We equip survey crews who map farmland, pipelines and coasts from field edges where there is no runway. We need a VTOL fixed-wing survey drone that two people can carry, rig and fly from a van.

1. Build 60 a year for at least five years. Works cost should be at most 18,000 euros without the camera.
2. Take-off mass is at most 35 kg, with 10 kg of payload and the energy for the whole flight aboard.
3. It surveys at 24 m/s for 10 hours with that payload, and reaches 36 m/s into wind.
4. It hovers for 3 minutes per flight at full mass.
5. It carries our 0.6 kg mapping camera looking down: 134 x 68 flange, four M3 on 124 x 50, 46 mm lens reaching 70 mm below the flange. Other payloads use four M5 on 140 x 120 and need 180 x 140 mm of floor. It must balance with the camera alone and with 10 kg.
6. It bears 3.8 g in flight and a 3 g landing at full mass.
7. No blade comes nearer the ground than 80 mm when it stands on stubble. It works in light rain and strong sun.
8. Rigged span is at most 4.2 m. Taken apart, no piece is longer than 2.3 m. Wings go on without tools.
9. One action from outside, at least 200 mm clear of any blade, stops everything that turns.
10. The maker has a general light-engineering works: machining, sheet and press work, casting, moulding, printing, woodwork, composites, welding and electronics, with the usual trade suppliers.

---

**Ten hours rules out batteries for cruise**

At 35 kg the aircraft weighs 343 N. With an assumed glide ratio of 10 the drag is 34 N, or about 820 W at 24 m/s. Ten hours is 8.2 kWh. Lift packs of 222 Wh and 1.35 kg give 164 Wh/kg, so batteries alone would weigh 50 kg. Cruise therefore runs on petrol and only the hover is electric. The tank holds 10.6 litres: 10 of petrol (7.4 kg) and room for expansion. That leaves 35 - 10 - 7.4 = 17.6 kg for the empty aircraft.

**Two wings instead of one wing, booms and a tail**

A single wing of 4.2 m span needs two booms about 1.6 m long to hold the lift rotors, and a tailplane. That is five large pieces to rig. Two wings hold the four rotors on short pods and trim the aircraft themselves, with four panels. The price is that the rear wing flies behind the front one, so I set it 142 mm higher.

The spans are 2,820 and 3,740 mm. The panels give about 1.1 m2, so cruise at full mass needs a lift coefficient of 343 / (0.5 x 1.225 x 24² x 1.1) = 0.88. That is the mean of both wings. With 10 kg of payload the front one carries about 55% of the weight on 38% of the area, so it needs about 1.3, which is close to its stall. A 30° bank asks 1.5, so both wings need more chord, in the same proportion; how much has to be worked out, with its mass and the balance.

The engine pushes from the tail, which keeps exhaust and oil behind the camera. A nose engine would blow both over the lens.

**Lift rotors**

Fixed rotors need no tilting joint, and the engine already provides cruise thrust. Rotors of 762 mm hang under the pods, where their wake is clear of the pod. Ideal hover power rises as diameter falls, so 508 mm rotors would need half as much power again.

An even share is 86 N each, at about 3,100 rpm and 3.2 N m. Full power would give 150 N each, 600 N in all, but the autopilot's limit on lift current holds the four to 491 N, or 1.4 times the weight. The motors give 3.5 N m continuously and 6 N m at peak. With 10 kg of payload the balance moves forward and each front rotor carries 97 N, which needs 3.6 N m. That is slightly over the continuous rating, for minutes only.

Hover draws about 110 A at 44.4 V. Two 10 Ah packs in series last 4.4 minutes on 80% of their charge. The starter-generator recharges them in cruise.

**Engine, propeller and control surfaces**

A bought 60 cc twin gives 4.5 kW, against roughly 1.4 kW at the shaft in cruise if the propeller is 60% efficient. Propeller pitch is 330 mm, so 8,000 rpm corresponds to 44 m/s. The engine stands on four standoffs and rubber isolators behind a 9 mm plywood firewall. Four longerons and a strut tie that wall to the rear wing's frames.

Elevators, ailerons and rudder need about 0.5 N m at 40 m/s. One type of servo, rated 1.5 N m and 2 N m at peak, works them all and the throttle.

**Skins: dies paid once against hours paid every time**

Hand-laid sandwich would be lighter. But thirteen large skins would each take laying and curing time on every aircraft. Over 300 aircraft I choose 0.3 mm 5052 aluminium, pressed and trimmed in dies, to serve the cost aim; its extra mass stays open with the take-off mass. Pressing needs halves that lift off a die, so the fuselage splits on its centreline and the wings near the chord plane. Glass tape laps the main seams from inside.

Thin sheet buckles unless it is held, so the wing skins are bonded to cut XPS foam, a full-depth 4 mm spruce spar and ribs. The rear spar has 4 x 4 carbon caps past the pods. At 3.8 g I estimate 85 MPa in a rear skin of 0.3 mm, with wrinkling at 97. Aircraft practice asks a factor of 1.5, so the upper rear skins are 0.5 mm thick: 85 x 0.3 / 0.5 = 51 MPa, a factor of 1.9, for 0.4 kg more. With 0.4 mm the factor would be 1.52 at best, too close for two estimates.

The root fairings are too deep to press. They are printed in ASA, which stands sunlight, with 1.2 mm walls and in two lengths. Most frames and trays are flat plywood, laser cut and 4 mm thick, and tenons locate the main ones. No moulds are needed for these at 60 a year.

**Wing joints**

Each panel slides onto a 25 mm carbon tube that runs out to the pod. A 12 mm tube and a steel pin, 155 mm apart, stop it twisting. The rear rotor pulls 150 N at 269 mm from the main tube: 40 N m, or 260 N on pin and second tube. These loads go into 2 mm 7075 ribs.

If the rear wing carries half the lift, a panel lifts 326 N at 3.8 g, about 720 mm out from its root. That is 235 N m on a tube of 592 mm3, or 400 MPa, and about 450 at the saddle 90 mm further in. The tubes need a proof load.

A toggle latch with a safety catch holds each panel. It is rated at 400 N, while the rotor's 4° lean pulls outward with only 10 N. The electrical connector mates as the panel slides home.

**Legs that act as springs**

Two front legs and the ventral fin make three feet. A front foot bears 109 N at rest and 328 N at 3 g. Each leg is 5 mm 7075-T6, 56 mm wide at the top. At the tie plate's edge the bending stress is 328 x 254 / 233 = 357 MPa. Forward rake and the spreading of the legs bring it to about 420, against a yield of 475. The bends have a 40 mm inside radius because this temper is bent cold: the outer fibre stretches 5 / 85 = 5.9%.

**Balance**

The tank's middle is at y = 835 mm from the nose, close to the balance point, so burning fuel hardly moves it. With the camera alone, nine steel plates of 139 g in the nose bring the balance to y = 843. The neutral point of the wings alone is estimated at 855; how far the fuselage draws it forward has to be worked out. One plate comes off for each 0.5 kg of payload. With 10 kg the balance is at 798, which is nose-heavy, and stable if the fuselage takes less than 57 mm.

**Leads, hoses and the stop**

Packs, fuse and distribution board sit in the nose. Looms run along both sides of the bay to the connectors at the rear wing's roots. The arming plug is outside on the starboard flank. It breaks the lift supply, and its auxiliary contacts break the ignition, so one pull stops rotors, engine and generator. The compass sits on the middle frame, away from the lift current. Fuel goes in through a self-sealing coupling, and the vent ends under the belly, well ahead of the mufflers.

**Assembly and service**

1. Floor, frames and trays are bonded in a jig, and the starboard shell is bonded on.
2. The tail frames go in and the port shell closes the body.
3. Rudder, legs and tail deck follow, then tank, camera, electronics and batteries.
4. The engine is mounted, and the wing sleeves and fairings are bonded on.
5. Finished panels slide on and latch. The hatch goes on last.

Surface servos come out on screwed lids. Pods are open below, so they drain and let motor and controller out. Four screws release the tail deck over the ignition.

**Check against the brief**

1. Cost: not costed, so 18,000 euros isn't shown: parts, hours for 60 a year and the dies' share have to be added up. Pressed skins, flat laser-cut frames and a bought engine serve it. Drawing 0.3 mm sheet to the hull's depth needs a forming trial.
2. Mass: missed with a full tank, and by 0.8 kg with the 6.4 kg for ten hours. The parts add up to an estimated 21.3 kg with camera and trim plates. With 10 kg of payload, 35 kg leaves 5.6 kg of petrol instead of 7.4.
3. Endurance: missed. 5.6 kg is 7.6 litres, or 8.7 hours at an estimated 0.87 l/h. Ten hours take 6.4 kg. Lift packs of 8 Ah save 0.5 kg, which makes 6.1 kg or 9.5 hours, and consumption must be measured. The rest, and what the wings gain with their chord, must come off the fuselage, and where is still open. With the camera alone, lighter packs need ballast on the payload nuts, as the nose hasn't room for enough trim plates. The power for 36 m/s has to be worked out, and both speeds tested with the new chords.
4. Hover: 4.4 minutes on paper, or 3.5 with 8 Ah packs, to be tested because of the front motors' 3.6 N m. Full power would draw about 270 A through a 200 A fuse. If it blows, the aircraft falls, so the autopilot limits the lift current to 200 A, which 8 Ah packs can also give. That leaves 600 x (200 / 270)^(2/3) = 491 N, or 1.4 times the weight.
5. Payload: interfaces met: M3 on 124 x 50, a 48 mm port for the 46 mm lens, M5 on 140 x 120, and 208 x 160 mm of free floor against 180 x 140. Stability isn't shown with the camera alone: the wings leave only 855 - 843 = 12 mm, which the fuselage may use up, and new packs and chords shift it, so this has to be worked out again. The wings lie 1,100 mm apart and count about equally, so 10% more chord in front alone would move the neutral point 1,100 x 0.1 / 4 = 28 mm forward, past the balance with the camera alone; handling with 10 kg is to be tested.
6. Strength: to be tested. The upper rear skins bear 51 of 97 MPa. The margin is thin in the legs (420 of 475). The joiner tubes' 450 MPa need a strength from the supplier, or a thicker wall.
7. Blade clearance: met, 366 - 270 = 96 mm under the pusher against 80. Rain and sun: to be tested.
8. Transport: met. Span is 3.74 m of 4.2, the longest piece is the fuselage with 2.01 m of 2.3, and the wings latch by hand. Two people bear 17.5 kg each at full mass; rigging is to be tried.
9. Stop: met, about 250 mm clear of the rotors against 200.
10. Works: the processes are the maker's own and the foam is bought, but pressing the shells waits for the forming trial.

**Open points**

The model that follows doesn't have these changes yet:

- The chord of both wings holds up its release.
- So do smaller packs, with their ballast, and a lighter fuselage: without them it stays short of ten hours, and with them the measured consumption decides.

design.py (build123d, millimetres) builds the pieces and their assembly, and ends with product, the parts list, where each made piece names the folder of its shop programs. Its other words: bodies: what moves as one, the first standing still; joins: how the copies of a body hold; joints: a tree, each at 0 in the pose drawn; loops: pins that close a linkage; cables: drawn only; order: each copy with the way it comes from, and how far; show: about six seconds of the product at work; carries: the load of its use; yearly: how many are made in a year; spec: the ratings, loads, sizes and flows of such a product; drives: what moves each axis; tools: tool points with their payload; balances: it walks, flies, swims or balances. Part 1 of 4:

FILE: design.py
"""Tandem-wing VTOL survey drone: four electric lift rotors under wing pods and a 60 cc petrol pusher.

x runs to the port tip, y aft from the nose, z up from the ground.
"""
import math
from collections import namedtuple
from functools import cache

from build123d import *


X, Y, Z = Vector(1, 0, 0), Vector(0, 1, 0), Vector(0, 0, 1)
PORT, STARBOARD = 1, -1
UPPER, LOWER = 1, -1
SIDES = {"port": PORT, "starboard": STARBOARD}
FAR = 4000
UP, DOWN = (Align.CENTER, Align.CENTER, Align.MIN), (Align.CENTER, Align.CENTER, Align.MAX)

SKIN = 0.3
REAR_TOP_SKIN = 0.5  # the rear wing's upper skins, which would wrinkle first
FAIRING_WALL, FAIRING_JOINT = 1.2, -30  # each root fairing is printed in two lengths and bonded on
SEAM = 0.08  # half the glue line between two shells
SEAM_TAPE, SEAM_LAP = 0.2, 10  # glass tape behind each seam, and how far it laps each shell
SEAM_TAPES = {"Nose": (96, 398, LOWER), "Keel": (492, 1200, LOWER), "Spine": (882, 1345, UPPER)}  # from y, to y
VENTRAL_TAPE, DORSAL_TAPE = (8, 228), (485, 690)  # from z, to z
BOND = 0.12  # glue line between a skin and its frames
EDGE_BED = 0.02  # where a square edge or a flat foot meets a sloping skin, the thin end of its wedge of filled epoxy
SKIRT = 3  # a half body runs this far past its parting, which gives the rim its draft

# ---- Fuselage: y, half width, heights of belly, widest line and back, fullness below and above
HULL = [
    (0, 4, 334, 338, 342, 0.55, 0.55),
    (6, 21, 319, 338, 356, 0.55, 0.55),
    (25, 41, 301, 338, 373, 0.55, 0.55),
    (70, 64, 280, 339, 395, 0.58, 0.55),
    (130, 86, 258, 340, 422, 0.62, 0.55),
    (240, 120, 226, 343, 470, 0.68, 0.55),
    (385, 150, 204, 349, 512, 0.72, 0.55),
    (550, 167, 195, 357, 533, 0.72, 0.55),
    (720, 170, 196, 367, 537, 0.7, 0.55),
    (900, 166, 206, 380, 527, 0.66, 0.55),
    (1100, 157, 226, 395, 507, 0.6, 0.58),
    (1280, 142, 248, 405, 485, 0.55, 0.62),
    (1500, 110, 277, 400, 462, 0.55, 0.68),
    (1725, 70, 300, 380, 436, 0.7, 0.78),
]
TAIL = HULL[-1][0]
HATCH_LINE = [(-10, 357), (170, 362), (320, 379), (515, 416), (725, 474), (900, 548)]  # y, z
HATCH_GAP = 0.8
RIM_STEPS = (-12, -6, -1, 2, 6, 11)  # across the hatch's seam: its lip lies on the shells at the first three and under the hatch at the rest
RIM_LAMINATE, SEAL, SEAL_SQUEEZE = 0.6, 1, 0.3
SILL_WIDTH, SILL_DROP = 15, 21
FAIRING_EDGE = 1  # a root fillet ends this high on the hull
DECK_LINE = [(1345, 500), (1358, 466), (TAIL + 10, 424)]  # seam of the tail deck, which lifts off with the dorsal fin
DECK_SCREWS, DECK_MARGIN = {"Front": 1380, "Rear": 1685}, 9  # y, and inboard of the seam

# ---- Fins: leading edge (y, z), trailing edge (y, z), half thickness
DORSAL = [(1372, 468, 1718, 422, 13), (1408, 497, 1720, 455, 13), (1465, 527, 1724, 492, 13), (1535, 572, 1733, 540, 12),
          (1638, 645, 1762, 610, 9), (1720, 691, 1800, 658, 6.5), (1793, 712, 1840, 693, 4), (1862, 718, 1873, 712, 2.2)]
VENTRAL_HEEL, VENTRAL_RAKE = (1795, 3), 16  # lower end of the straight trailing edge, and its lean
VENTRAL = [(1678, 3, 3, 9), (1610, 55, 55, 10.5), (1530, 112, 110, 12), (1440, 165, 175, 13), (1330, 215, 250, 14), (1170, 262, 330, 15)]  # leading edge y, z; trailing edge z; half thickness
FIN_EDGE, FIN_SLOPE = 1.5, 0.1
DRAIN, DRAIN_Y = 4, 1762  # in the ventral fin's sole, behind its pad

# ---- Wings, in their own frame: origin on the trailing edge at the centreline, z = 0 the chord plane
INCIDENCE = 2
EDGE = 1  # half thickness of a trailing edge
WEDGE, WEDGE_SLOPES = 54, (0.175, 0.055)  # the straight rear part of every section, above and below
CREST = 0.68  # thickest place, as a share of the chord from the trailing edge
POD_X = 632
Wing = namedtuple("Wing", "y z root tip root_chord tip_chord above below flap spar way kink droop motor seat cheek_window pod pod_seam footprint strake")
FRONT = Wing(
    y=448, z=263, root=260, tip=1310, root_chord=262, tip_chord=132, above=0.104, below=0.052,
    flap=(344, 1280), spar=(-202, -86), way=-1, kink=-264, droop=15.5, motor=(-347, -47), seat=-19, cheek_window=(-252, -19, 80, 22),
    # y, half width, underside, top
    pod=((-451, 4, -55, -48), (-445, 18, -62, -39), (-427, 33, -67, -28), (-395, 46, -69, -17), (-347, 53, -69, -7), (-290, 54, -67, 3),
         (-240, 55, -61, 11), (-200, 62, -47, 17), (-160, 58, -35, 18), (-110, 48, -24, 12), (-62, 20, -1, 2)), pod_seam=(-442, -230),
    footprint=(128, 290, 800, 236, 72, 50),  # the fairing on the hull: nose y, z, tail y, z, height above and below
    strake=36)
REAR = Wing(
    y=1555, z=405, root=180, tip=1770, root_chord=274, tip_chord=153, above=0.096, below=0.05,
    flap=(900, 1700),  # the ailerons' span
    spar=(-187, -100), way=1, kink=3, droop=7, motor=(134, -44), seat=-4, cheek_window=(30, -16, 110, 30),
    pod=((-190, 20, -3, 3), (-140, 44, -24, 8), (-80, 55, -42, 10), (-15, 61, -56, 15), (30, 55, -63, 18), (85, 53, -68, 17), (134, 51, -69, 11),
         (195, 41, -65, -3), (255, 23, -52, -20), (295, 10, -43, -30), (310, 4, -41, -34)), pod_seam=(20, 295),
    footprint=(1205, 411, 1705, 400, 49, 70), strake=0)
WINGS = {"Front": FRONT, "Rear": REAR}
# Upturned tip: leading edge (x, share of the chord, z), trailing edge (x, y, z), share of the thickness
TIP = [(0, 1, 0, 0, 0, 0, 1), (30, 0.96, 0, 25, 0, 0, 0.95), (56, 0.83, 1, 48, 1, 2, 0.8), (78, 0.6, 4, 68, 4, 6, 0.6),
       (92, 0.29, 9, 85, 8, 11, 0.38), (100, -0.05, 16, 97, 13, 16, 0.2)]
TIP_WALL = 1.2
FLAP_CHORD, FLAP_GAP, FLAP_BEVEL = 45, 0.5, 30

# ---- Wing structure
ROOT_RIB, RIB, POD_RIB, THICK_RIB, SPAR, WEB = 2, 3, 4, 6, 4, 3
RIB_TAIL, RIB_RIM = -14, 3.5  # where the end ribs stop, and the metal left round the root ribs' windows
RIB_WINDOWS = [(-258, -244), (-226, -210), (-180, -155)]
PLAY = 0.2  # of a tab in its slot
PILOT = 1.6  # for 2.2 tapping screws
JOINERS = [(-135, 5.5, 25), (-80, 5, 12)]  # y, z, diameter
JOINER_BORES, JOINER_PLAY, JOINER_CHAMFER, SLEEVE_WALL = (22, 8), 0.1, 1, 0.5
BUSH = 30  # the second joiner reaches this far into a panel
INCIDENCE_PIN, PIN_LENGTH, PIN_STUD, PIN_AT = 6, 12, 5, (-235, 5)
POD_RIB_X = 25  # either side of the pod's middle
STOP_X = POD_X + POD_RIB_X + (POD_RIB + RIB) / 2
CONNECTOR, CONNECTOR_AT, CONNECTOR_FLANGE, CONNECTOR_FLOAT = (24, 10, 12), (-104, 5), 2, 0.5
CORE_NOSE, CONDUIT = 2, 9  # a core stops short of the leading edge for the tape; the bore for a servo's lead
SERVO_BAY, SERVO_BAY_X = (112, 56), -32  # pocket in a core for a servo and the slack of its lead
ROOT_WINDOW, ROOT_WINDOW_AT = (80, 31), (-110.5, 5.5)
TENON = (0, 7)  # lower and upper edge of the spar's ends
TIP_TENON, SPAR_CAP = 20, 600
TAPE_WIDTH, TAPE = 16, 0.25  # its middle 4 are left unglued, to bend

# ---- Lift units
CANT = 4
MOTOR_D, MOTOR_BASE, MOTOR_HEIGHT = 88, 7, 34
MOTOR_CIRCLE, ROTOR_CIRCLE = 36, 23  # 4 x M4 and 4 x M3
MOTOR_PLATE, MOTOR_PLATE_ENDS, MOTOR_TABS, MOTOR_TAB = 4, (-54, 102), (-47, 50, 84), 10
ESC, ESC_Y, ESC_LUGS, ESC_LUG = (30, 54, 17), 75, [(-18, -20), (18, 20)], 3
ESC_PLUG, ESC_PLUGS = (20, 8, 13), {"Phase": -4, "Supply": 12}
COVER, COVER_SCREWS, COVER_FLOOR, COVER_WALL = (45, 56), (32, 46), 2, 1.6
ROTOR_HUB, ROTOR_WASHER = 10, 3
# Blades: radius, leading and trailing edge from the blade's axis, thickness, pitch angle, rise
LIFT_BLADE = [(8, 16, 16, 8, 0, 0), (30, 16, 17, 8, 4, 0), (60, 19, 28, 7.5, 15, -1), (95, 24, 47, 7, 19, -1), (130, 26, 52, 6.5, 17, 0), (190, 25, 44, 5.5, 13, 1),
              (260, 21, 33, 4, 10, 3), (330, 16, 22, 3, 8, 6), (370, 13, 16, 2.2, 7, 8), (381, 5, 9, 1.4, 7, 8.5)]

# ---- Servos and links, in a surface's frame: x along the hinge, y aft, z to the taped side
SERVO, SERVO_OFFSET, SERVO_LUGS, SERVO_LUG, SERVO_NECK = (30, 10, 32), 8, 39, 1.5, 6
SERVO_ARM, SERVO_Z, SERVO_X, ARM_SLOT = 24, -5, -4, (7, 32, 2)
HORN, HORN_TANG, HORN_DEPTH = 2, (11, 27), -2.5
ROD_X, ROD_EYE, SHORT_ROD, LONG_ROD = 3.1, 4, 55, 85
RUDDER_Z, RUDDER_LENGTH, RUDDER_HORN = 61, 196, 174  # foot of the hinge, and lengths along it
WELL, WELL_X = (46, 54), -15  # the opening through which a servo comes out on its lid
LID, WING_LID, FIN_LID, SCREW_BLOCK, BLOCK_DEPTH = 1.6, (72, 62), (54, 80), 14, 12

# ---- Frames and trays
FRAME, FRAME_BAND, TRAY = 4, 20, 4
BATTERY_Z, FLOOR_Z, TAIL_TRAY_Z, SHELF_Z, TRIM_Z = 296, 262, 330, 356, 308  # undersides of the trays
FRAMES = {"Trim": (91, None), "Nose": (168, BATTERY_Z), "Front wing": (293, BATTERY_Z), "Payload": (384, BATTERY_Z), "Tank": (735, FLOOR_Z),
          "Middle": (975, None), "Rear wing": (1398, TAIL_TRAY_Z), "Tail": (1492, TAIL_TRAY_Z)}  # y, sill
FRAME_Y = {name: y for name, (y, sill) in FRAMES.items()}
FIREWALL, FIREWALL_Y = 9, TAIL - 4
SADDLE_X, SADDLE_TENONS, SADDLE_TENON = {FRONT: 58, REAR: 90}, {FRONT: (248, 280), REAR: (400, 420)}, 12
LONGERON, LONGERONS = 8, [(side * 50, z) for z in (TAIL_TRAY_Z + TRAY + 4, 396) for side in (PORT, STARBOARD)]
TAIL_OPENING, NEST_RADIUS, NEST_LAP = 82, 20, 4.8  # the middle frame overlaps the tank's rounded end all round
STRUT_TENONS, STRUT_TENON, STRUT_POST = (314, 333), 14, 28  # heights in the tail frame and the firewall; width of its upright
STRUT, STRUT_KEEL, STRUT_BAND = 4, 12, 16  # its thickness, the depth of its keel, and its width behind the tail frame
STRUT_PIERCING = 6.5  # room for the beam to start its narrow mortise in the firewall; epoxy fills it
FIN_SPAR, FIN_SPAR_ENDS, FIN_SPAR_RELIEF = 2.5, (-36, 350), 3  # its foot and the centre of its fork, along the rudder's hinge
FIN_SPAR_FORK, FIN_SPAR_BANDS = 70, (20, 4)  # degrees that each arm runs up the hull; its width at the stem and at its tip
FIN_SPAR_HOLE, FIN_SPAR_HOLES = 10, range(-14, 190, 13)
FLOOR_HALF, FLOOR_TABS, FLOOR_TAB = 104, 90, 24
FLOOR_WINDOWS = [(56, 425, 48, 32), (60, 481, 44, 44), (56, 672, 50, 34)]  # x to either side, y, width, length
STRINGER_X, STRINGER_DEPTH = 88, 26
SHELF, SHELF_SCREWS, LEDGE_X = (256, 108), (240, 64), 112
SHELF_Y = FRAME_Y["Payload"] + (FRAME + SHELF[1]) / 2
FIN_POST_Y = 1650
T_NUT, LARGE_T_NUT = 4.4, 6.5  # barrels of an M3 and an M5 pronged nut
PAYLOAD_Y, PAYLOAD_SCREWS = 576, (140, 120)  # 4 x M5 in a free floor of 208 x 160
# Ways for leads and hoses: x to either side, z, width, height
FRAME_WAYS = {"Front wing": [(0, 266, 80, 36)], "Payload": [(0, 245, 70, 16)], "Tank": [(42, 235, 60, 26)],
              "Rear wing": [(30, 302, 46, 26), (70, 376, 20, 100), (98, 358, 20, 44)], "Tail": [(24, 308, 26, 20), (70, 384, 20, 90)]}
GROMMET, GROMMET_BORE = 14, 10.4
CAP_SLOT, PLUG_LEAD = (18, 32, 3), 7  # a plug cap passes through the firewall on its lead
CRUSH_SLEEVE = 8
FIREWALL_WAYS = {"port plug": (52, 0), "starboard plug": (-52, 0), "starter": (0, 55), "fuel": (-16, -34), "signals": (16, -20)}  # x, z from the thrust line

LEG, LEG_RADIUS, LEG_ANGLE = 5, 40, 50  # wide bends across the plate's grain, since the hard temper is bent cold
LEG_TOP, LEG_TAB, LEG_FOOT, LEG_TOE = 227, (6, 83), 17, 11
LEG_Y, LEG_WIDTHS = (343, 263), (56, 28)  # at the belly and at the foot
LEG_SCREWS, LEG_WINDOW, LEG_WINDOW_X, LEG_WINDOW_SKEW = (17, 43), (21, 69, 3), 82, -20
LEG_WINDOW_ROOM = 6  # more on the window's outer side, where the knee springs up in a landing
PAD = VENTRAL_HEEL[1]
LEG_LEAF = (LEG_TOP - LEG - PAD - (2 * LEG_RADIUS + LEG) * (1 - math.cos(math.radians(LEG_ANGLE)))) / math.sin(math.radians(LEG_ANGLE))

# ---- Engine, from the firewall's rear face on the thrust line
THRUST_Z = 366
ENGINE_SQUARE = 70  # 4 x M5
STANDOFF, STANDOFF_D, STANDOFF_THREAD, STANDOFF_CHAMFER, ISOLATOR, ENGINE_LUG = 45, 12, 13, 0.5, 14, 6
ENGINE_Y = STANDOFF + ISOLATOR
CYLINDER_Y, CYLINDER_STAGGER, CYLINDER_HEAD = 150, 6, 104
STARTER_Z, GEAR_Y, HUB_Y = 61, 222, 262
MUFFLER_AT = (72, -54)
THROTTLE_AT = (22, 122, -52)
PUSHER_HUB, PUSHER_PILOT, PUSHER_CIRCLE, PUSHER_HOLE, PUSHER_WASHER, PUSHER_ANGLE = 22, 10, 29, 5.5, 4, 28
# radius, chord, thickness, pitch angle, fullness, how far the thickest place lies ahead of the middle, and how far the section is an aerofoil
PUSHER_PITCH, PUSHER_EDGE = 330, 0.9
PUSHER_BLADE = [(0, 50, 27, 0, 0.9, 0, 0), (20, 46, 26, 0, 0.88, 0, 0), (45, 34, 20, 18, 0.66, 0.05, 0.2), (75, 37, 12, 29, 0.55, 0.14, 0.8),
                *((r, chord, thickness, math.degrees(math.atan(PUSHER_PITCH / (2 * math.pi * r))), 0.52, 0.18, 1)
                  for r, chord, thickness in ((115, 45, 8), (160, 45, 6.5), (210, 37, 5), (248, 28, 3.8), (263, 20, 3.2), (270, 11, 2.6)))]

# ---- Equipment
TANK, TANK_Y, TANK_RADIUS, TANK_WALL = (200, 296, 195), 835, 25, 2
NECK_D, NECK_HEIGHT, NECK_Y, NECK_BORE, NIPPLE = 44, 16, -36, 32, 18
NIPPLES = {"feed": (-8, 4), "vent": (8, 4), "fill": (0, -9)}
TANK_STRAP_Y, STRAP_WIDTH, STRAP = 721, 20, 1.2
TANK_STOP, TANK_STOP_WALL, TANK_STOP_SCREWS = (50, 30, 40), 2, [(-17, 9), (17, 9)]
LIFT_PACK, LIFT_PACK_Y, PACK_STRAP_Y = (58, 172, 66), 179.5, 130
LIFT_PAIR = (2 * LIFT_PACK[0], *LIFT_PACK[1:])
PACK_PLUG, PACK_PLUG_Y, PACK_PINS = (44, 26, 20), 70, 22
PACK_STOP, LIFT_FUSE, LIFT_FUSE_Y = (80, 8), (56, 16, 18), 377
AVIONICS_PACK, AVIONICS_PACK_Y = (138, 46, 26), 196
CAMERA_Y, CAMERA_SCREWS, LENS_D = 425, (124, 50), 46
LIDAR, LIDAR_Y, LIDAR_SCREWS, LIDAR_D = (42, 28, 36), 477, (52, 18), 22
POWER_BOARD, POWER_BOARD_Y, POWER_SCREWS = (110, 70), 331, (98, 58)
SUPPLY_BOARD, SUPPLY_BOARD_X, SUPPLY_SCREWS = (100, 64), -78, (90, 54)
BOARD, SPACER = 1.6, 6
# Plus and minus pad of each heavy lead on the power board, and the plugs of both boards
BATTERY_PADS = [(12, -26), (-14, -26)]
LIFT_PADS = {FRONT: [(44, 17), (44, 7)], REAR: [(44, -7), (44, -17)]}
STARTER_PADS = [(-36, -29), (-26, -29)]
SENSE_PLUG, BACKUP_PLUG = (0, 27), (14, 27)
OUTLETS = ["port front", "starboard front", "rudder", "throttle", "port rear", "starboard rear"]
SUPPLY_PLUGS = {"pack": (-32, -24), "charger": (-32, 0), "camera": (-16, -27), "autopilot": (0, -27), "ignition": (18, -27), "stop": (32, -27), "signals": (0, 2),
                **{name: (16 * k - 40, 19) for k, name in enumerate(OUTLETS)}}
ARMING, ARMING_AT = (44, 24, 22), (-167, 560, SHELF_Z - TRAY - 12)  # its mouth, in the starboard side behind the front wing
BACKUP, BACKUP_AT, CHARGER_AT = (22, 44, 12), (-80, 330), (80, 340)
CAMERA, RADIO, IGNITION, AUTOPILOT, FLANGE = (110, 68, 52), (58, 44, 20), (46, 64, 26), (46, 88, 18), 2
DAMPERS, DAMPER, DAMPER_BALL, AUTOPILOT_PLATE = (70, 84), 10, 14, 2
AUTOPILOT_SCREWS = (30, 64)
COMPASS, COMPASS_AT = (24, 12, 5), (22, FRAME_Y["Middle"] - FRAME / 2, 510)  # beside the satellite antenna, far from the lift current and the trim weights
RADIO_X, RADIO_SCREWS = 76, (70, 30)
IGNITION_Y, IGNITION_SCREWS = 1595, (58, 40)
# Steel trim weights on two studs in the nose stand in for the payload that is not carried
TRIM_WEIGHTS, TRIM_WEIGHT, TRIM_OUTLINE = 9, 5, [(24, 30), (51, 78)]  # half width and y of both ends
TRIM_STUDS, TRIM_TAB = [(-16, 58), (16, 58)], 50

# ---- Fittings
GNSS_Y, GNSS_SEAT = 962, 531
ANTENNA_AT, ANTENNA_HOLE = (108, 793), 6.5  # SMA bulkhead
PITOT_Z, PITOT_D = 277, 4
NOSE_LATCH, SPINE_LATCH_Y, WING_LATCH_Y = (168, 362), 864, -165
LATCH_BASE, KEEPER_BASE, LATCH_RIVETS = 16, 16, 15  # from the seam; between a pair
LATCH_BACKING = (14, 24, 1)  # bonded behind each half of a wing latch
LATCH_FOOT, RIVET_GRIPS = 1, {"Short": 2, "Middle": 2.8, "Long": 3.7}
WHIP_AT, WHIP_LENGTH, WHIP_STAND = (1615, 161), 62, 32  # the dipoles stand a quarter wave off the metal fin, one on each side
FILLER_AT, FILLER_HOLE, VENT_AT, VENT_HOLE = (955, 420), 10.5, (40, 1010), 5.2  # both to starboard
DOUBLER, DOUBLER_SIZE, DOUBLER_RADIUS, DOUBLER_CORNER = 0.8, (32, 48), 115, 8  # behind the rod antennas and the fuel coupling: along the hull and round it


# ======== Curves and bodies that the pieces are cut from

def block(x0, x1, y0, y1, z0, z1):
    return Solid.make_box(abs(x1 - x0), abs(y1 - y0), abs(z1 - z0), Plane((min(x0, x1), min(y0, y1), min(z0, z1))))


def handed(shape, side):
    return shape if side == PORT else shape.mirror(Plane.YZ)


def faired(rows, share):
    """The row at a share of the way along smooth curves through the given rows."""
    steps = [math.hypot(b[0] - a[0], b[1] - a[1]) for a, b in zip(rows, rows[1:])]
    rates = [[(v - u) / h for u, v in zip(a, b)] for a, b, h in zip(rows, rows[1:], steps)]
    slopes = [rates[0], *([(p * h + q * g) / (g + h) for p, q in zip(a, b)] for a, b, g, h in zip(rates, rates[1:], steps, steps[1:])), rates[-1]]
    s, k = share * sum(steps), 0
    while k < len(steps) - 1 and s > steps[k]:
        s, k = s - steps[k], k + 1
    t, h = s / steps[k], steps[k]
    return [(1 + 2 * t) * (1 - t) ** 2 * a + t * (1 - t) ** 2 * h * p + t * t * (3 - 2 * t) * b + t * t * (t - 1) * h * q
            for a, b, p, q in zip(rows[k], rows[k + 1], slopes[k], slopes[k + 1])]


def solved(rising, value):
    """Where between 0 and 1 a rising function has this value."""
    low, high = 0, 1
    for _ in range(36):
        middle = (low + high) / 2
        low, high = (middle, high) if rising(middle) < value else (low, middle)
    return low


def bezier(poles, t):
    while len(poles) > 1:
        poles = [a + (b - a) * t for a, b in zip(poles, poles[1:])]
    return poles[0]


def beyond(poles, t):
    """The poles of a Bezier curve's part from t to its end."""
    return [bezier(poles[k:], t) for k in range(len(poles))]


def arch(marks, share, inset):
    """Seven poles of a half section, foot to crown to foot, moved inward square to the body's surface."""
    (*points, full_a, full_b), before, after = marks(share), marks(max(share - 0.001, 0)), marks(min(share + 0.001, 1))
    across = (points[2] - points[0]).normalized()
    rise = points[1] - points[0]
    rise = (rise - across * rise.dot(across)).normalized()
    for k, out in enumerate((-across, rise, across)):
        run = after[k] - before[k]
        points[k] -= (out * run.Y - Y * run.dot(out)).normalized() * inset
    if share in (0, 1):
        points = [Vector(p.X, points[1].Y, p.Z) for p in points]
    a, crown, b = points
    return [a, a + rise * (crown - a).dot(rise) * full_a, crown + across * (a - crown).dot(across) * full_a, crown,
            crown + across * (b - crown).dot(across) * full_b, b + rise * (crown - b).dot(rise) * full_b, b]


def arch_wire(p):
    return Wire([Edge.make_bezier(*p[:4]), Edge.make_bezier(*p[3:]), Edge.make_line(p[6], p[0])])


def half_body(marks, inset, count):
    shares = [0, *((1 - math.cos(math.pi * k / count)) * 0.4 + 0.2 * k / count for k in range(1, count)), 1]
    return Solid.make_loft([arch_wire(arch(marks, share, inset)) for share in shares])


def foil(nose, tail, above, below, inset=0, up=Z, edge=EDGE, slopes=WEDGE_SLOPES):
    """Fifteen poles of an aerofoil, from the trailing edge over the top, round the nose and back."""
    chord, ahead = (nose - tail).length, (nose - tail).normalized()
    up = (up - ahead * up.dot(ahead)).normalized()
    wedge, crest, halves = min(WEDGE, 0.46 * chord), CREST * chord, []
    third = (crest - wedge) / 3
    for way, high, slope in zip((1, -1), (above, below), slopes):
        slope = min(slope, (high - edge) / (wedge + third))
        poles = [(inset, edge + slope * inset - inset), (wedge, edge + slope * wedge - inset), (wedge + third, edge + slope * (wedge + third) - inset),
                 (crest - third, high - inset), (crest, high - inset), (crest + 0.55 * (chord - inset - crest), high - inset),
                 (chord - inset, 0.48 * (high - inset)), (chord - inset, 0)]
        halves.append([tail + ahead * s + up * way * h for s, h in poles])
    return halves[0] + halves[1][-2::-1]


def foil_wire(p):
    return Wire([Edge.make_line(p[0], p[1]), *(Edge.make_bezier(*p[k:k + 4]) for k in (1, 4, 7, 10)), Edge.make_line(p[13], p[14]), Edge.make_line(p[14], p[0])])


def hull_marks(share):
    y, half, belly, widest, back, *fullness = faired(HULL, share)
    return [Vector(-SKIRT, y, belly), Vector(half, y, widest), Vector(-SKIRT, y, back), *fullness]


@cache
def hull_arch(y, inset=0):
    return arch(hull_marks, solved(lambda share: arch(hull_marks, share, inset)[3].Y, y), inset)


def hull_point(y, z, inset=0):
    """The point of the port side at this station and height."""
    poles = hull_arch(y, inset)
    quarter = poles[:4] if z < poles[3].Z else poles[3:]
    heights = [p.Z for p in quarter]
    return Vector(bezier(quarter, solved(lambda t: bezier(heights, t), z)).X, y, z)


@cache
def hull(inset=0):
    return half_body(hull_marks, inset, 40)


def wing_place(wing):
    return Pos(0, wing.y, wing.z) * Rot(-INCIDENCE, 0, 0)


def spot(place, *point):
    return (place * Pos(*point)).position


def way_of(place, *way):
    return spot(place, *way) - place.position


def chord_at(wing, x):
    return wing.root_chord + (wing.tip_chord - wing.root_chord) * (x - wing.root) / (wing.tip - wing.root)


def wing_foil(wing, x, inset=0, edge=EDGE):
    chord = chord_at(wing, x)
    return foil(Vector(x, -chord, 0), Vector(x, 0, 0), wing.above * chord, wing.below * chord, inset, edge=edge)


def wing_skin(wing, half):
    return REAR_TOP_SKIN if wing is REAR and half == UPPER else SKIN


def inner_foil(wing, x, gap=BOND):
    """The section inside both skins, less a gap."""
    return wing_foil(wing, x, wing_skin(wing, UPPER) + gap)[:8] + wing_foil(wing, x, SKIN + gap)[8:]


def flat_foil(wing, x, inset=None, edge=EDGE):
    """Without an inset, the section that fits inside the skins."""
    return [Vector(p.Y, p.Z) for p in (inner_foil(wing, x) if inset is None else wing_foil(wing, x, inset, edge))]


def foil_heights(poles, y):
    heights = []
    for half in (poles[:6:-1], poles[:8]):
        curve = half[:2] if y > half[1].X else half[1:5] if y > half[4].X else half[4:]
        along = [-p.X for p in curve]
        heights.append(bezier(curve, solved(lambda t: bezier(along, t), -y)).Y)
    return heights


def ring_wire(points):
    return Wire([Edge.make_spline(points, parameters=list(range(len(points)))), Edge.make_line(points[-1], points[0])])


@cache
def fairing(wing, inset=0):
    """The wing's root section, flaring in a fillet until it lies on the hull."""
    nose_y, nose_z, tail_y, tail_z, above, below = wing.footprint
    sections = {x: flat_foil(wing, x, inset, FIN_EDGE) for x in (wing.root + SKIRT, wing.root - 150)}
    fillets, sunk = [], []
    for k in range(-12, 13):
        share, top = 1 - math.cos(k * math.pi / 24), k < 0
        root, inboard = (spot(wing_place(wing), x, y, foil_heights(poles, y)[top])
                         for x, poles in sections.items() for y in [poles[7].X + (poles[0].X - poles[7].X) * share])
        drop = math.sqrt(share) * (2.6 * (1 - share) * (above if top else below) + 5 - inset)
        y, z = nose_y + (tail_y - nose_y) * share, nose_z + (tail_z - nose_z) * share + (drop if top else -drop)
        corner = hull_point(inboard.Y, inboard.Z, inset)
        foot, near = (hull_point(y + (corner.Y - y) * t, z + (corner.Z - z) * t) for t in (0, 0.1))
        out = (hull_point(y + 1, z) - foot).cross(hull_point(y, z + 1) - foot).normalized()
        edge = foot + out * (FAIRING_EDGE - 2 * inset)
        fillets.append((root, root + (corner - root) * 0.55, edge + (near - foot) * 4.5 + X * wing.strake * share ** 4, edge))
        sunk.append(edge - out * 3)
    rings = [[bezier(poles, k / 7) for poles in fillets] for k in range(8)]
    heart = hull_arch((nose_y + tail_y) / 2)[3]
    buried = ring_wire([Vector(15, heart.Y + (p.Y - heart.Y) * 0.7, heart.Z + (p.Z - heart.Z) * 0.5) for p in sunk])
    flare = Shell.make_loft([ring_wire(ring) for ring in rings])
    plug = Shell.make_loft([ring_wire(rings[-1]), ring_wire(sunk), buried], ruled=True)
    return Solid(Shell([*flare.faces(), *plug.faces(), Face(ring_wire(rings[0])), Face(buried)])).fix()


def fin_foil(nose_y, nose_z, tail_y, tail_z, half, inset):
    slope = FIN_SLOPE * math.cos(math.atan2(tail_z - nose_z, tail_y - nose_y) - math.radians(VENTRAL_RAKE))
    return foil(Vector(0, nose_y, nose_z), Vector(0, tail_y, tail_z), half, half, inset, X, FIN_EDGE, (slope, slope))


def ventral_edge(z):
    return VENTRAL_HEEL[0] - (z - VENTRAL_HEEL[1]) * math.tan(math.radians(VENTRAL_RAKE))


@cache
def dorsal_fin(inset=0):
    return Solid.make_loft([foil_wire(fin_foil(*faired(DORSAL, k / 14), inset)) for k in range(15)])


@cache
def ventral_fin(inset=0):
    sole = VENTRAL_HEEL[1] + inset
    return Solid.make_loft([foil_wire(fin_foil(y, max(z, sole), ventral_edge(max(tail, sole)), max(tail, sole), half, inset)) for y, z, tail, half in VENTRAL])


@cache
def fuselage(inset=0):
    """The port half with the ventral fin."""
    return hull(inset).fuse(ventral_fin(inset))


def across(edges):
    """A side view's outline, run right through the aircraft."""
    return Solid.extrude(Face(Wire(edges)), X * 800).translate(X * -400)


def above_hatch_line(lift=0):
    line = [Vector(0, y, z + lift) for y, z in HATCH_LINE]
    return across([Edge.make_spline(line), *Wire.make_polygon([line[-1], line[-1] + Z * 100, line[0] + Z * 300, line[0]], close=False).edges()])


def above_deck_line(lift=0):
    line = [Vector(0, y + lift, z + lift) for y, z in DECK_LINE]
    return across(Wire.make_polygon([*line, line[-1] + Y * 200, line[-1] + Y * 200 + Z * 400, line[0] + Z * 300]).edges())


def parting_height(wing, y, rounding=0):
    """A pod's halves meet in the chord plane, and beyond the wing's edge in one that droops."""
    reach = (y - wing.kink) * wing.way
    return -math.tan(math.radians(wing.droop)) * (reach + math.hypot(reach, rounding)) / 2


@cache
def under_parting(wing, lift):
    droop = Pos(POD_X, wing.kink, 0) * Rot(-wing.way * wing.droop, 0, 0) * block(-FAR, FAR, -FAR, FAR, lift, FAR)
    return block(0, 2000, -700, 600, -300, lift).cut(droop)


def pod_marks(wing, half):
    def marks(share):
        y, wide, underside, top = faired(wing.pod, share)
        rim = parting_height(wing, y, 8) - half * SKIRT
        return [Vector(POD_X - wide, y, rim), Vector(POD_X, y, top if half == UPPER else underside), Vector(POD_X + wide, y, rim), 0.62, 0.62]
    return marks


@cache
def pod(wing, half, inset=0):
    return half_body(pod_marks(wing, half), inset, 28)


@cache
def bare_wing(wing, inset=0, past=0):
    return Solid.make_loft([foil_wire(wing_foil(wing, x, inset)) for x in (wing.root + 2 * SEAM - past, wing.tip - 2 * SEAM + past)], ruled=True)


@cache
def panel(wing, half, inset=0, past=0):
    """A port wing panel with the upper or the lower half of its pod."""
    return bare_wing(wing, inset, past).fuse(pod(wing, half, inset))


def hit(solid, start, way):
    """Where a line first meets a solid, and the outward direction there."""
    point, normal = solid.find_intersection_points(Axis(start, way))[0]
    return point, normal if normal.dot(Vector(way)) < 0 else -normal


def wing_room(wing, x, y):
    """Floor and ceiling inside the skins, less the glue line."""
    return foil_heights(flat_foil(wing, x), y)


def spar_y(wing, x):
    return wing.spar[0] + (wing.spar[1] - wing.spar[0]) * (x - wing.root) / (wing.tip - wing.root)


def spar_sweep(wing):
    return math.atan2(wing.spar[1] - wing.spar[0], wing.tip - wing.root)


def spar_slot(wing, thickness):
    """Width of the gap that the swept spar needs in a rib."""
    return SPAR / math.cos(spar_sweep(wing)) + thickness * math.tan(spar_sweep(wing)) + PLAY / 2


def web_span(wing):
    return wing.root + 2 * SEAM + ROOT_RIB if wing is FRONT else STOP_X - RIB / 2, wing.tip - 2 * SEAM - RIB


def hull_section(y, thickness, inset):
    """The outline, in x and z, that fits inside the hull over a frame's thickness."""
    glue = EDGE_BED if y <= FRAME_Y["Payload"] else BOND
    fore, aft = (hull_arch(y + way * thickness / 2, SKIN + glue) for way in (-1, 1))
    moves = [(0, 1), (0.6, 1), (1, 0.6), (1, 0), (1, -0.6), (0.6, -1), (0, -1)]
    poles = [Vector(min(a.X, b.X) - inset * dx, (max if dz > 0 else min)(a.Z, b.Z) + inset * dz) for a, b, (dx, dz) in zip(fore, aft, moves)]
    half = [Edge.make_bezier(*beyond(quarter, solved(lambda t: bezier([p.X for p in quarter], t), 0))) for quarter in (poles[:4], poles[:2:-1])]
    return Face(Wire([*half, *(edge.mirror(Plane.YZ) for edge in half)]))


def hatch_height(y):
    return faired(HATCH_LINE, solved(lambda share: faired(HATCH_LINE, share)[0], y))[1]


def grid(pitch, y=0):
    return [(i * pitch[0] / 2, y + j * pitch[1] / 2) for j in (-1, 1) for i in (-1, 1)]


def bolt_circle(diameter):
    return grid((diameter / math.sqrt(2),) * 2)


# ======== Frames of reference

ENGINE_PLACE = Pos(0, FIREWALL_Y, THRUST_Z)
FLAP_TOP = EDGE + WEDGE_SLOPES[0] * FLAP_CHORD
RUDDER_TOP = FIN_EDGE + FIN_SLOPE * FLAP_CHORD
RUDDER_PLACE = Plane((-RUDDER_TOP, ventral_edge(RUDDER_Z) - FLAP_CHORD / math.cos(math.radians(VENTRAL_RAKE)), RUDDER_Z),
                     Z.rotate(Axis.X, VENTRAL_RAKE), -X).location * Pos(RUDDER_HORN, 0, 0)
THROTTLE_PLACE = ENGINE_PLACE * Pos(THROTTLE_AT) * Pos(0, 0, -SERVO_Z)
SERVO_RIB_X = SERVO_X - SERVO_NECK - SERVO_LUG - THICK_RIB / 2
POWER_PLACE = Pos(0, POWER_BOARD_Y, BATTERY_Z + TRAY) * Rot(0, 0, 180)
CHARGER_PLACE = Pos(*CHARGER_AT, BATTERY_Z + TRAY) * Rot(0, 0, 90)
ARMING_PLACE = Plane(ARMING_AT, Y, -X).location
COMPASS_PLACE = Plane(COMPASS_AT, X, -Y).location
TANK_STOP_PLACE = Pos(0, TANK_Y - TANK[1] / 2, FLOOR_Z + TRAY) * Rot(0, 0, 180)
SUPPLY_PLACE, RADIO_PLACE = (Pos(x, SHELF_Y, SHELF_Z + TRAY) * Rot(0, 0, 90) for x in (SUPPLY_BOARD_X, RADIO_X))


def flap_middle(wing):
    return sum(wing.flap) / 2


def flap_place(wing, side):
    return wing_place(wing) * Pos(side * flap_middle(wing), -FLAP_CHORD, FLAP_TOP)


def motor_place(wing, side):
    """Underside of the motor plate on the rotor's axis, y toward the wing."""
    return wing_place(wing) * Pos(side * POD_X, *wing.motor) * Rot(0, side * CANT, 0) * Rot(0, 0, 90 + 90 * wing.way)


def pad_plane(solid, start, way, toward, side=PORT):
    """A plane that touches a skin, its x pointing as nearly as it can along toward."""
    point, normal = hit(solid, start, way)
    along = toward - normal * toward.dot(normal)
    return Plane(*(Vector(side * v.X, v.Y, v.Z) for v in (point, along, normal)))


@cache
def hatch_latch(side):
    """Seats of a latch and its keeper: beside the nose, or on the spine for side 0."""
    if side:
        latch = pad_plane(hull(), (400, NOSE_LATCH[0], NOSE_LATCH[1] - LATCH_BASE), -X, Z)
    else:
        latch = pad_plane(hull(), (0, SPINE_LATCH_Y + LATCH_BASE, 700), -Z, -Y, 0)
    return [pad_plane(hull(), latch.from_local_coords((reach, 0, 20)), -latch.z_dir, latch.x_dir, side) for reach in (0, LATCH_BASE + KEEPER_BASE)]


@cache
def wing_latch(wing, side):
    """Seats of a latch under the panel and of its keeper under the root fairing."""
    y = wing.y + WING_LATCH_Y
    root = bare_wing(wing).moved(wing_place(wing))
    return [pad_plane(root, (wing.root + LATCH_BASE + 3, y, 0), Z, -X, side), pad_plane(fairing(wing), (wing.root - KEEPER_BASE + 3, y, 0), Z, -X, side)]


def rivet_places(seat):
    return [seat.location * Pos(0, way * LATCH_RIVETS / 2, 0) for way in (-1, 1)]


@cache
def antenna_seat(side):
    return pad_plane(hull(), (*ANTENNA_AT, 0), Z, Y, side)


@cache
def whip_seat(side):
    return pad_plane(ventral_fin(), (100, *WHIP_AT), -X, way_of(RUDDER_PLACE, *X), side)


@cache
def filler_seat():
    return pad_plane(hull(), (400, *FILLER_AT), -X, Y, STARBOARD)


@cache
def vent_seat():
    return pad_plane(hull(), (*VENT_AT, 0), Z, Y, STARBOARD)


@cache
def deck_seat(end, side):
    (y0, z0), (y1, z1), y = *DECK_LINE[1:], DECK_SCREWS[end]
    seam = hull_point(y, z0 + (z1 - z0) * (y - y0) / (y1 - y0))
    return pad_plane(hull(), (seam.X - DECK_MARGIN, y, 700), -Z, X, side)


def deck_holes(side):
    return [(deck_seat(end, side).location, 2.4, 3) for end in DECK_SCREWS]


@cache
def round_servo(wing, inset=0):
    """The port wing, or without a wing the ventral fin, in the frame of its control surface."""
    if wing:
        return bare_wing(wing, inset).moved(flap_place(wing, PORT).inverse() * wing_place(wing))
    return ventral_fin(inset).moved(RUDDER_PLACE.inverse())


def well_place(wing):
    return Pos(WELL_X, SERVO_OFFSET - SHORT_ROD) if wing else Pos(-WELL_X, SERVO_OFFSET - LONG_ROD)


@cache
def lid_seats(wing, side=PORT, inset=0):
    """Where the screws of a servo's lid cross the skin, or a face inset from it, in the control surface's frame."""
    points = grid((WELL[0] + SCREW_BLOCK + 1, 36)) if wing else grid((0, WELL[1] + SCREW_BLOCK + 1))[::2]
    seats = [pad_plane(round_servo(wing), spot(well_place(wing), x, y, -60), Z, X) for x, y in points]
    return [Plane(*(Vector(side * v.X, v.Y, v.Z) for v in (hit(round_servo(wing, inset), seat.offset(9).origin, -seat.z_dir)[0], seat.x_dir, seat.z_dir))).location
            for seat in seats]


def shell_holes(side):
    """Round holes of a fuselage shell: place (z out of the skin), diameter, reach to either side."""
    rivets = [place for seat in (hatch_latch(side)[0], hatch_latch(0)[0]) for place in rivet_places(seat)]
    pitot = hit(hull(), (0, -50, PITOT_Z), Y)[0]
    return [*((place, 2.3, 3) for place in rivets if place.position.X * side > 0), (antenna_seat(side).location, ANTENNA_HOLE, 3), (whip_seat(side).location, 3, 3),
            *([(RUDDER_PLACE * seat, 2.4, 3) for seat in lid_seats(None)] if side == PORT else [(filler_seat().location, FILLER_HOLE, 3), (vent_seat().location, VENT_HOLE, 3)]),
            (Pos(0, GNSS_Y, hull_arch(GNSS_Y)[6].Z), ANTENNA_HOLE, 3), (Pos(pitot) * Rot(90, 0, 0), PITOT_D + 1, 18),
            (Pos(0, DRAIN_Y, VENTRAL_HEEL[1]) * Rot(180, 0, 0), DRAIN, 3)]


def belly_ports():
    return [Opening(d + 2, d + 2, 2, Pos(0, y, hull_arch(y)[0].Z)) for y, d in ((CAMERA_Y, LENS_D), (LIDAR_Y, LIDAR_D))]


def hatch_holes():
    return [(place, 2.3, 3) for side in (PORT, STARBOARD, 0) for place in rivet_places(hatch_latch(side)[1])]


def skin_holes(wing, half, side):
    holes = [*((place, 2.3) for place in rivet_places(wing_latch(wing, side)[0])), *((flap_place(wing, side) * seat, 2.4) for seat in lid_seats(wing, side))]
    return [(wing_place(wing).inverse() * place, size, 3) for place, size in holes if half == LOWER]


def drills(holes):
    return [Solid.make_cylinder(d / 2, 2 * reach).moved(place * Pos(0, 0, -reach)) for place, d, reach in holes]


Opening = namedtuple("Opening", "width height radius place reach", defaults=[40])


def punches(openings):
    outlines = [(Face.make_rect(o.width, o.height), o) for o in openings]
    return [Solid.extrude(face.fillet_2d(o.radius, face.vertices()), Z * 2 * o.reach).moved(o.place * Pos(0, 0, -o.reach)) for face, o in outlines]


def leg_window(side, grow=0):
    width, length, radius = LEG_WINDOW
    place = Pos(side * LEG_WINDOW_X, LEG_Y[0], LEG_TOP) * Rot(0, 0, side * LEG_WINDOW_SKEW) * Pos(side * LEG_WINDOW_ROOM / 2, 0)
    return Opening(width + LEG_WINDOW_ROOM + 2 * grow, length + grow, radius, place, 25)


def shell_windows(side):
    """For the leg and both wings' sleeves; to port for the rudder's servo, to starboard for the arming plug."""
    roots = [Opening(*ROOT_WINDOW, 8, wing_place(wing) * Plane.YZ.location * Pos(*ROOT_WINDOW_AT, side * 125)) for wing in WINGS.values()]
    return [leg_window(side), *roots, Opening(*WELL, 3, RUDDER_PLACE * well_place(None)) if side == PORT else Opening(ARMING[0] + 1, ARMING[1] + 1, 3, ARMING_PLACE, 15)]


def skin_windows(wing, half, side):
    return [Opening(*WELL, 3, Pos(side * (flap_middle(wing) + WELL_X), SERVO_OFFSET - SHORT_ROD - FLAP_CHORD))] if half == LOWER else []


def pod_mouth(wing, half):
    """A cut across a pod's crown, which leaves a rectangular opening for the cover, or a keyhole for the motor and its controller."""
    if half == UPPER:
        edge = [(COVER[0] / 2 + 0.6, (COVER[1] + 0.8) * k / 4) for k in range(-2, 3)]
    else:
        edge = [tuple(X.rotate(Axis.Z, angle) * (MOTOR_D / 2 + 4))[:2] for angle in range(-78, 53, 13)]
        edge += [(POD_RIB_X - THICK_RIB / 2, ESC_Y + (ESC[1] / 2 + 4) * k / 2) for k in range(-2, 3)]
        edge = [(x, -wing.way * y) for x, y in edge]
    line = [Vector(0, wing.motor[0] + y, hit(pod(wing, half, wing_skin(wing, half)), (POD_X + x, wing.motor[0] + y, 200 * half), Z * -half)[0].Z) for x, y in edge]
    return across(Wire.make_polygon([*line, line[-1] + Z * half * 60, line[0] + Z * half * 60]).edges()).translate(X * POD_X)


def surface_bay(length, hinge):
    return Opening(length + 3, 60, 2, hinge * Pos(0, 30 - FLAP_GAP))


def rudder_bay():
    return surface_bay(RUDDER_LENGTH, RUDDER_PLACE * Pos(RUDDER_LENGTH / 2 - RUDDER_HORN, 0))


def flap_bay(wing):
    return surface_bay(wing.flap[1] - wing.flap[0], Pos(flap_middle(wing), -FLAP_CHORD))


# ======== Skins

def tail_end():
    return block(-10, 200, TAIL - 2, TAIL + 100, 285, 445)


@cache
def bare_shell():
    with BuildPart() as shell:
        add(fuselage())
        add(block(SEAM, FAR, -10, FAR, 0, FAR), mode=Mode.INTERSECT)
        add(fuselage(SKIN), mode=Mode.SUBTRACT)
        add([above_hatch_line(), above_deck_line(), tail_end()], mode=Mode.SUBTRACT)
        add(punches([rudder_bay(), *belly_ports()]), mode=Mode.SUBTRACT)
    return shell.part


def make_fuselage_shell(side):
    with BuildPart() as shell:
        add(handed(bare_shell(), side))
        add(punches(shell_windows(side)) + drills(shell_holes(side)), mode=Mode.SUBTRACT)
    return shell.part


@cache
def fairing_shell(wing):
    with BuildPart() as shell:
        add(fairing(wing))
        add(block(0, wing.root - SEAM, 0, FAR, 0, FAR), mode=Mode.INTERSECT)
        add(hull(-BOND), mode=Mode.SUBTRACT)
        add(fairing(wing, FAIRING_WALL), mode=Mode.SUBTRACT)
        add([*punches([leg_window(PORT, 11)]), *drills((place, 2.3, 3) for place in rivet_places(wing_latch(wing, PORT)[1]))], mode=Mode.SUBTRACT)
    return shell.part


def make_fairing(wing, side, keep):
    with BuildPart() as length:
        add(handed(fairing_shell(wing), side))
        split(bisect_by=Plane.XZ.offset(-wing.y - FAIRING_JOINT), keep=keep)
    return length.part


def make_hatch():
    with BuildPart() as hatch:
        add(hull())
        add(above_hatch_line(HATCH_GAP) & block(0, FAR, -10, FAR, 0, FAR), mode=Mode.INTERSECT)
        add(hull(SKIN), mode=Mode.SUBTRACT)
        mirror(about=Plane.YZ)
        add(drills(hatch_holes()), mode=Mode.SUBTRACT)
    return hatch.part


@cache
def make_fin_shell(side):
    if side == STARBOARD:
        return mirror(make_fin_shell(PORT), Plane.YZ)
    with BuildPart() as shell:
        add([hull(), dorsal_fin()])
        add(above_deck_line(4 * SEAM) & block(SEAM, FAR, 0, FAR, 0, FAR), mode=Mode.INTERSECT)
        add([hull(SKIN), dorsal_fin(SKIN), tail_end(), *drills(deck_holes(PORT))], mode=Mode.SUBTRACT)
    return shell.part


@cache
def make_wing_skin(wing, half, side):
    if side == STARBOARD:
        return mirror(make_wing_skin(wing, half, PORT), Plane.YZ)
    with BuildPart() as skin:
        add(panel(wing, half))
        add(under_parting(wing, half * SEAM), mode=Mode.SUBTRACT if half == UPPER else Mode.INTERSECT)
        add(panel(wing, half, wing_skin(wing, half), 10), mode=Mode.SUBTRACT)
        add([pod_mouth(wing, half), *punches([flap_bay(wing), *skin_windows(wing, half, PORT)]), *drills(skin_holes(wing, half, PORT))], mode=Mode.SUBTRACT)
    return skin.part

@cache
def make_wing_tip(wing, side):
    if side == STARBOARD:
        return mirror(make_wing_tip(wing, PORT), Plane.YZ)
    chord, tenon = wing.tip_chord, spar_y(wing, wing.tip + TIP_TENON / 2)
    rows = [(Vector(nose_x, -share * chord, nose_z), Vector(*tail), wing.above * chord * thick, wing.below * chord * thick) for nose_x, share, nose_z, *tail, thick in TIP]
    with BuildPart() as hollow:
        ridge = (*rows[3][:2], TIP_WALL + 0.9, TIP_WALL + 0.7)  # the hollow closes in a narrow roof
        loft([Face(foil_wire(foil(nose + Y * 3, tail + (0, -10, 0.5), above - TIP_WALL - 0.2, below - TIP_WALL, edge=0.5))) for nose, tail, above, below in (*rows[:3], ridge)], ruled=True)
        with Locations((0, tenon, 0)):
            Box(2 * TIP_TENON + 8, spar_slot(wing, TIP_TENON) + 5, 60, mode=Mode.SUBTRACT)
    with BuildPart() as tip:
        loft([Face(foil_wire(foil(*row))) for row in rows])
        add(hollow.part, mode=Mode.SUBTRACT)
        with BuildSketch(Plane.YZ):
            with Locations((tenon, sum(TENON) / 2)):
                Rectangle(spar_slot(wing, TIP_TENON) + 1, TENON[1] - TENON[0] + 2 * BOND)
        extrude(amount=TIP_TENON + 2, mode=Mode.SUBTRACT)
    return tip.part


def make_pod_cover(wing):
    """Flush with the pod's back, over the motor screws."""
    with BuildPart() as hollow:
        with BuildSketch():
            RectangleRounded(*(size - 2 * COVER_WALL for size in COVER), 2)
            with Locations(grid((COVER_SCREWS[0] + 4, COVER_SCREWS[1] + 4))):
                RectangleRounded(12, 12, 4, mode=Mode.SUBTRACT)
        extrude(amount=40)
    with BuildPart() as cover:
        with BuildSketch():
            RectangleRounded(*COVER, 3)
            Circle(2.5, mode=Mode.SUBTRACT)
            with Locations(grid(COVER_SCREWS)):
                Circle(1.3, mode=Mode.SUBTRACT)
        extrude(amount=40)
        crown = pod(wing, UPPER).translate((-POD_X, -wing.motor[0], -wing.seat))
        add(cover.part.cut(crown).solids().sort_by(Axis.Z)[-1], mode=Mode.SUBTRACT)
        with BuildSketch(Plane.XY.offset(COVER_FLOOR)):
            with Locations(grid(COVER_SCREWS)):
                Circle(2.5)
        extrude(amount=40, mode=Mode.SUBTRACT)
        add(hollow.part & crown.translate(Z * -COVER_WALL), mode=Mode.SUBTRACT)
    return cover.part


def servo_lid(wing, size):
    """Lies on the skin, fills the well and carries the servo by its lugs on two posts."""
    well, way = well_place(wing), 1 if wing else -1
    y, under_servo = well.position.Y, SERVO_Z - SERVO[1] / 2 - 2.5
    with BuildPart() as lid:
        with BuildSketch(well * Pos(0, 0, SERVO_Z)):
            RectangleRounded(*size, 4)
        extrude(amount=-30)
        add(round_servo(wing, -SEAM), mode=Mode.SUBTRACT)
        with BuildSketch(well * Pos(0, 0, under_servo)):
            RectangleRounded(WELL[0] - 1, WELL[1] - 1, 3)
        extrude(amount=-20)
        with BuildSketch(Pos(way * SERVO_RIB_X, y, under_servo)):
            Rectangle(THICK_RIB, SERVO_LUGS + 11)
            Rectangle(THICK_RIB, SERVO[0] + 2 * PLAY, mode=Mode.SUBTRACT)
        extrude(amount=-under_servo)
        add(round_servo(wing, -LID), mode=Mode.INTERSECT)
        add(punches([Opening(*ARM_SLOT, Pos(-way * 0.5, y - SERVO_OFFSET))]) + drills((seat, 2.6, 3) for seat in lid_seats(wing)), mode=Mode.SUBTRACT)
        with Locations(Plane((0, y, SERVO_Z), Y, X)):
            with GridLocations(SERVO_LUGS, 0, 2, 1):
                Hole(PILOT / 2)
    return lid.part


@cache
def make_wing_lid(wing, side):
    return servo_lid(wing, WING_LID) if side == PORT else mirror(make_wing_lid(wing, PORT), Plane.YZ)


def make_fin_lid():
    return servo_lid(None, FIN_LID)


def make_screw_block():
    with BuildPart() as backing:
        with BuildSketch():
            RectangleRounded(SCREW_BLOCK, SCREW_BLOCK, 3)
            Circle(PILOT / 2, mode=Mode.SUBTRACT)
        extrude(amount=-BLOCK_DEPTH)
    return backing.part


@cache
def make_deck_lug(end, side):
    """Bonded inside the shell, it reaches up under the tail deck and takes one of its screws."""
    if side == STARBOARD:
        return mirror(make_deck_lug(end, PORT), Plane.XZ)
    with BuildPart() as lug:
        with BuildSketch(Plane.XY.offset(-8)):
            with Locations((7, 0)):
                RectangleRounded(28, 16, 3)
            Circle(PILOT / 2, mode=Mode.SUBTRACT)
        extrude(amount=10)
        add(hull(SKIN + BOND).moved(deck_seat(end, PORT).location.inverse()), mode=Mode.INTERSECT)
    return lug.part


def make_antenna_base():
    """A low fairing that stands the satellite antenna upright on the sloping spine."""
    fall = math.degrees(math.atan((hull_arch(GNSS_Y + 40)[6].Z - hull_arch(GNSS_Y - 40)[6].Z) / 80))
    spine = Plane.XY.rotated((fall, 0, 0))
    with BuildPart() as base:
        for height, radii in ((-16, (23, 52)), (-7, (23, 52)), (-3, (17, 36))):
            with BuildSketch(spine.offset(height)):
                Ellipse(*radii)
        loft(ruled=True)
        Cylinder(15, 8, align=DOWN)
        Hole(ANTENNA_HOLE / 2)
        add(hull().translate((0, -GNSS_Y, BOND - GNSS_SEAT)), mode=Mode.SUBTRACT)
        split(bisect_by=Plane.YZ)
        mirror(about=Plane.YZ)
    return base.part


# ======== Laminates inside the skins

def laminate(sections):
    with BuildPart() as ribbon:
        loft([Face(Wire.make_polygon(corners)) for corners in sections])
    return ribbon.part


def seam_tape(rows, inward):
    """Rows are points across a seam, on the glue line."""
    return laminate([[*row, *(point + inward * SEAM_TAPE for point in row[::-1])] for row in rows])


def spread(start, end, count):
    return [start + (end - start) * k / count for k in range(count + 1)]


def make_hull_tape(name):
    fore, aft, half = SEAM_TAPES[name]
    rows = []
    for y in spread(fore, aft, 12):
        middle, edge = (hit(hull(SKIN), (x, y, 370 + 300 * half), Z * -half)[0] - Z * half * SEAM for x in (0, SEAM_LAP))
        rows.append([edge - X * 2 * SEAM_LAP, middle, edge])
    with BuildPart() as tape:
        add(seam_tape(rows, Z * -half))
        if half == UPPER:
            with Locations((0, GNSS_Y, GNSS_SEAT)):
                Hole(ANTENNA_HOLE / 2)
    return tape.part


def make_fin_tape(fin, low, high):
    """Behind a fin's leading edge, which is swept so far that a level section is twice as long."""
    rows = []
    for z in spread(low, high, 14):
        nose = hit(fin(SKIN), (0.01, 1000, z), Y)[0].Y
        flank = [hit(fin(SKIN), (100, nose + SEAM_LAP * share, z), -X)[0] - X * BOND for share in (0.1, 0.4, 0.9, 1.6)]
        rows.append([*flank[::-1], *(Vector(-point.X, point.Y, z) for point in flank)])
    return seam_tape(rows, Y * 4)


def make_pod_tape(wing, side):
    """Along one flank of a pod, about the pod's middle."""
    rows = []
    for y in spread(*wing.pod_seam, 14):
        parting, row = parting_height(wing, y, 8), []
        underside, top = faired(wing.pod, solved(lambda share: faired(wing.pod, share)[0], y))[2:]
        for half, crown, shares in ((LOWER, underside, (1, 0.55, 0.1)), (UPPER, top, (0, 0.5, 1))):
            lap = half * min(SEAM_LAP, 0.4 * abs(crown - parting))
            row += [hit(pod(wing, half, wing_skin(wing, half) + BOND), (POD_X + 200, y, parting + lap * share), -X)[0] for share in shares]
        rows.append([Vector(side * (point.X - POD_X), y, point.Z) for point in row])
    return seam_tape(rows, X * -side)


def make_nose_tape(wing, name, side):
    """Wrapped wet round a core's nose; both skins close on it."""
    sections = []
    for x in spread(*tape_spans(wing)[name], 4):
        faces = []
        for gap in (SEAM, SEAM + SEAM_TAPE):
            poles = inner_foil(wing, x, gap)
            faces.append([beyond(quarter, solved(lambda t: -(bezier(quarter, t) - poles[7]).length, -SEAM_LAP)) for quarter in (poles[4:8], poles[10:6:-1])])
        edges = [*(Edge.make_bezier(*curve) for face in faces for curve in face), *(Edge.make_line(outer[0], inner[0]) for outer, inner in zip(*faces))]
        sections.append(handed(Face(Wire(edges)), side))
    with BuildPart() as tape:
        loft(sections, ruled=True)
    return tape.part


@cache
def rim_stations():
    """Round the hatch's seam from the spine to the spine: the skin's points at RIM_STEPS, and the way out."""
    line = Edge.make_spline([Vector(0, y, z) for y, z in HATCH_LINE])

    def breadth(t):
        return hull_point((line @ t).Y, (line @ t).Z).X

    nose, spine = 0.015 + 0.1 * solved(lambda s: breadth(0.015 + 0.1 * s), 2.5), 1 - 0.2 * solved(lambda s: breadth(1 - 0.2 * s), 2.5)
    port = []
    for t in (nose + (spine - nose) * (1 - math.cos(angle)) / 2 for angle in spread(0, math.pi, 44)):
        point, out = hit(hull(), line @ t + X * 400, -X)
        up = X.cross(line % t)
        over = (up - out * up.dot(out)).normalized()
        port.append([*(hit(hull(), point + over * step + out * 10, -out)[0] for step in RIM_STEPS), out])
    return [[Vector(-v.X, v.Y, v.Z) for v in station] for station in port[::-1]] + port


def rim_strip(depths, thickness):
    """Runs round the hatch's seam, at these depths under the skin's face at the last of RIM_STEPS."""
    rows = [([point - out * depth for point, depth in zip(points[-len(depths):], depths)], out) for *points, out in rim_stations()]
    return laminate([[*row, *(point - out * thickness for point in row[::-1])] for row, out in rows])


HEM_DEPTH = SKIN + BOND
LAND_DEPTH = HEM_DEPTH + RIM_LAMINATE + SEAL - SEAL_SQUEEZE


def make_hatch_lip():
    """Doubles the shells' rim, and steps in to a land under the hatch."""
    return rim_strip([HEM_DEPTH] * 3 + [LAND_DEPTH] * 3, RIM_LAMINATE)


def make_hatch_hem():
    """Doubles and blunts the hatch's edge."""
    return rim_strip([HEM_DEPTH] * 3, RIM_LAMINATE)


def make_hatch_seal():
    return rim_strip([LAND_DEPTH - SEAL] * 3, SEAL)


# ======== Wing structure

def spar_edges(wing, x):
    """Its lower and upper edge, along the swept spar from the root."""
    fore, aft = (wing_room(wing, x, spar_y(wing, x) + way * SPAR / 2) for way in (-1, 1))
    along = (x - wing.root) / math.cos(spar_sweep(wing))
    return Vector(along, max(fore[0], aft[0])), Vector(along, min(fore[1], aft[1]))


def cap_seat(half):
    """The floor of a spar cap's rebate in the rear spar's outline, with y out of it."""
    start, end = (spar_edges(REAR, POD_X + way * half * SPAR_CAP / 2)[half == UPPER] for way in (-1, 1))
    return Plane((start + end) / 2, end - start, Z).location * Pos(0, -SPAR)


def make_spar(wing):
    """Full depth between the skins, with a tenon through the root rib and one through the tip rib into the tip."""
    skew = SPAR / 2 * math.tan(spar_sweep(wing))
    lower, upper = zip(*(spar_edges(wing, x) for x in spread(wing.root + 2 * SEAM + ROOT_RIB + skew, wing.tip - 2 * SEAM - RIB - skew, 6)))
    with BuildPart() as spar:
        with BuildSketch(Plane.XZ):
            Polygon(*lower, *upper[::-1], align=None)
            with Locations((1, TENON[0])):
                Rectangle((wing.tip + TIP_TENON - wing.root) / math.cos(spar_sweep(wing)) - 1, TENON[1] - TENON[0], align=Align.MIN)
            if wing is REAR:
                with Locations(cap_seat(LOWER), cap_seat(UPPER)):
                    Rectangle(SPAR_CAP + 1, 2 * SPAR, align=(Align.CENTER, Align.MIN), mode=Mode.SUBTRACT)
        extrude(amount=SPAR / 2, both=True)
    return spar.part


def make_spar_cap():
    """A pair carries the rear wing's bending past the pod, where the skins bulge: 103 N m at 3.8 g."""
    with BuildPart() as cap:
        Box(SPAR_CAP, SPAR, SPAR, align=(Align.CENTER, Align.MIN, Align.CENTER))
    return cap.part


def web_section(edge=EDGE, slopes=WEDGE_SLOPES, top=SKIN):
    """The strip that closes the skins ahead of a hinge, in y and z from the trailing edge."""
    near = FLAP_CHORD + 2 * FLAP_GAP
    return [(-s, way * (edge + slope * s - skin - BOND))
            for way, skin, slope, pair in ((1, top, slopes[0], (near, near + WEB)), (-1, SKIN, slopes[1], (near + WEB, near))) for s in pair]


def flap_section(edge=EDGE, slopes=WEDGE_SLOPES):
    """A control surface from its hinge, the taped face level; the nose is bevelled for its travel."""
    top, lean = edge + slopes[0] * FLAP_CHORD, math.degrees(math.atan(slopes[0]))
    shoulder = FLAP_GAP + (top + edge + slopes[1] * FLAP_CHORD) * math.tan(math.radians(FLAP_BEVEL))
    corners = [(FLAP_GAP, -slopes[0] * FLAP_GAP), (shoulder, -top - edge - slopes[1] * (FLAP_CHORD - shoulder)), (FLAP_CHORD, -top - edge), (FLAP_CHORD, edge - top)]
    return [tuple(Vector(corner).rotate(Axis.Z, lean))[:2] for corner in corners]


RUDDER_SHAPE = (FIN_EDGE, (FIN_SLOPE, FIN_SLOPE))
RUDDER_ENDS = (-RUDDER_HORN, RUDDER_LENGTH - RUDDER_HORN)
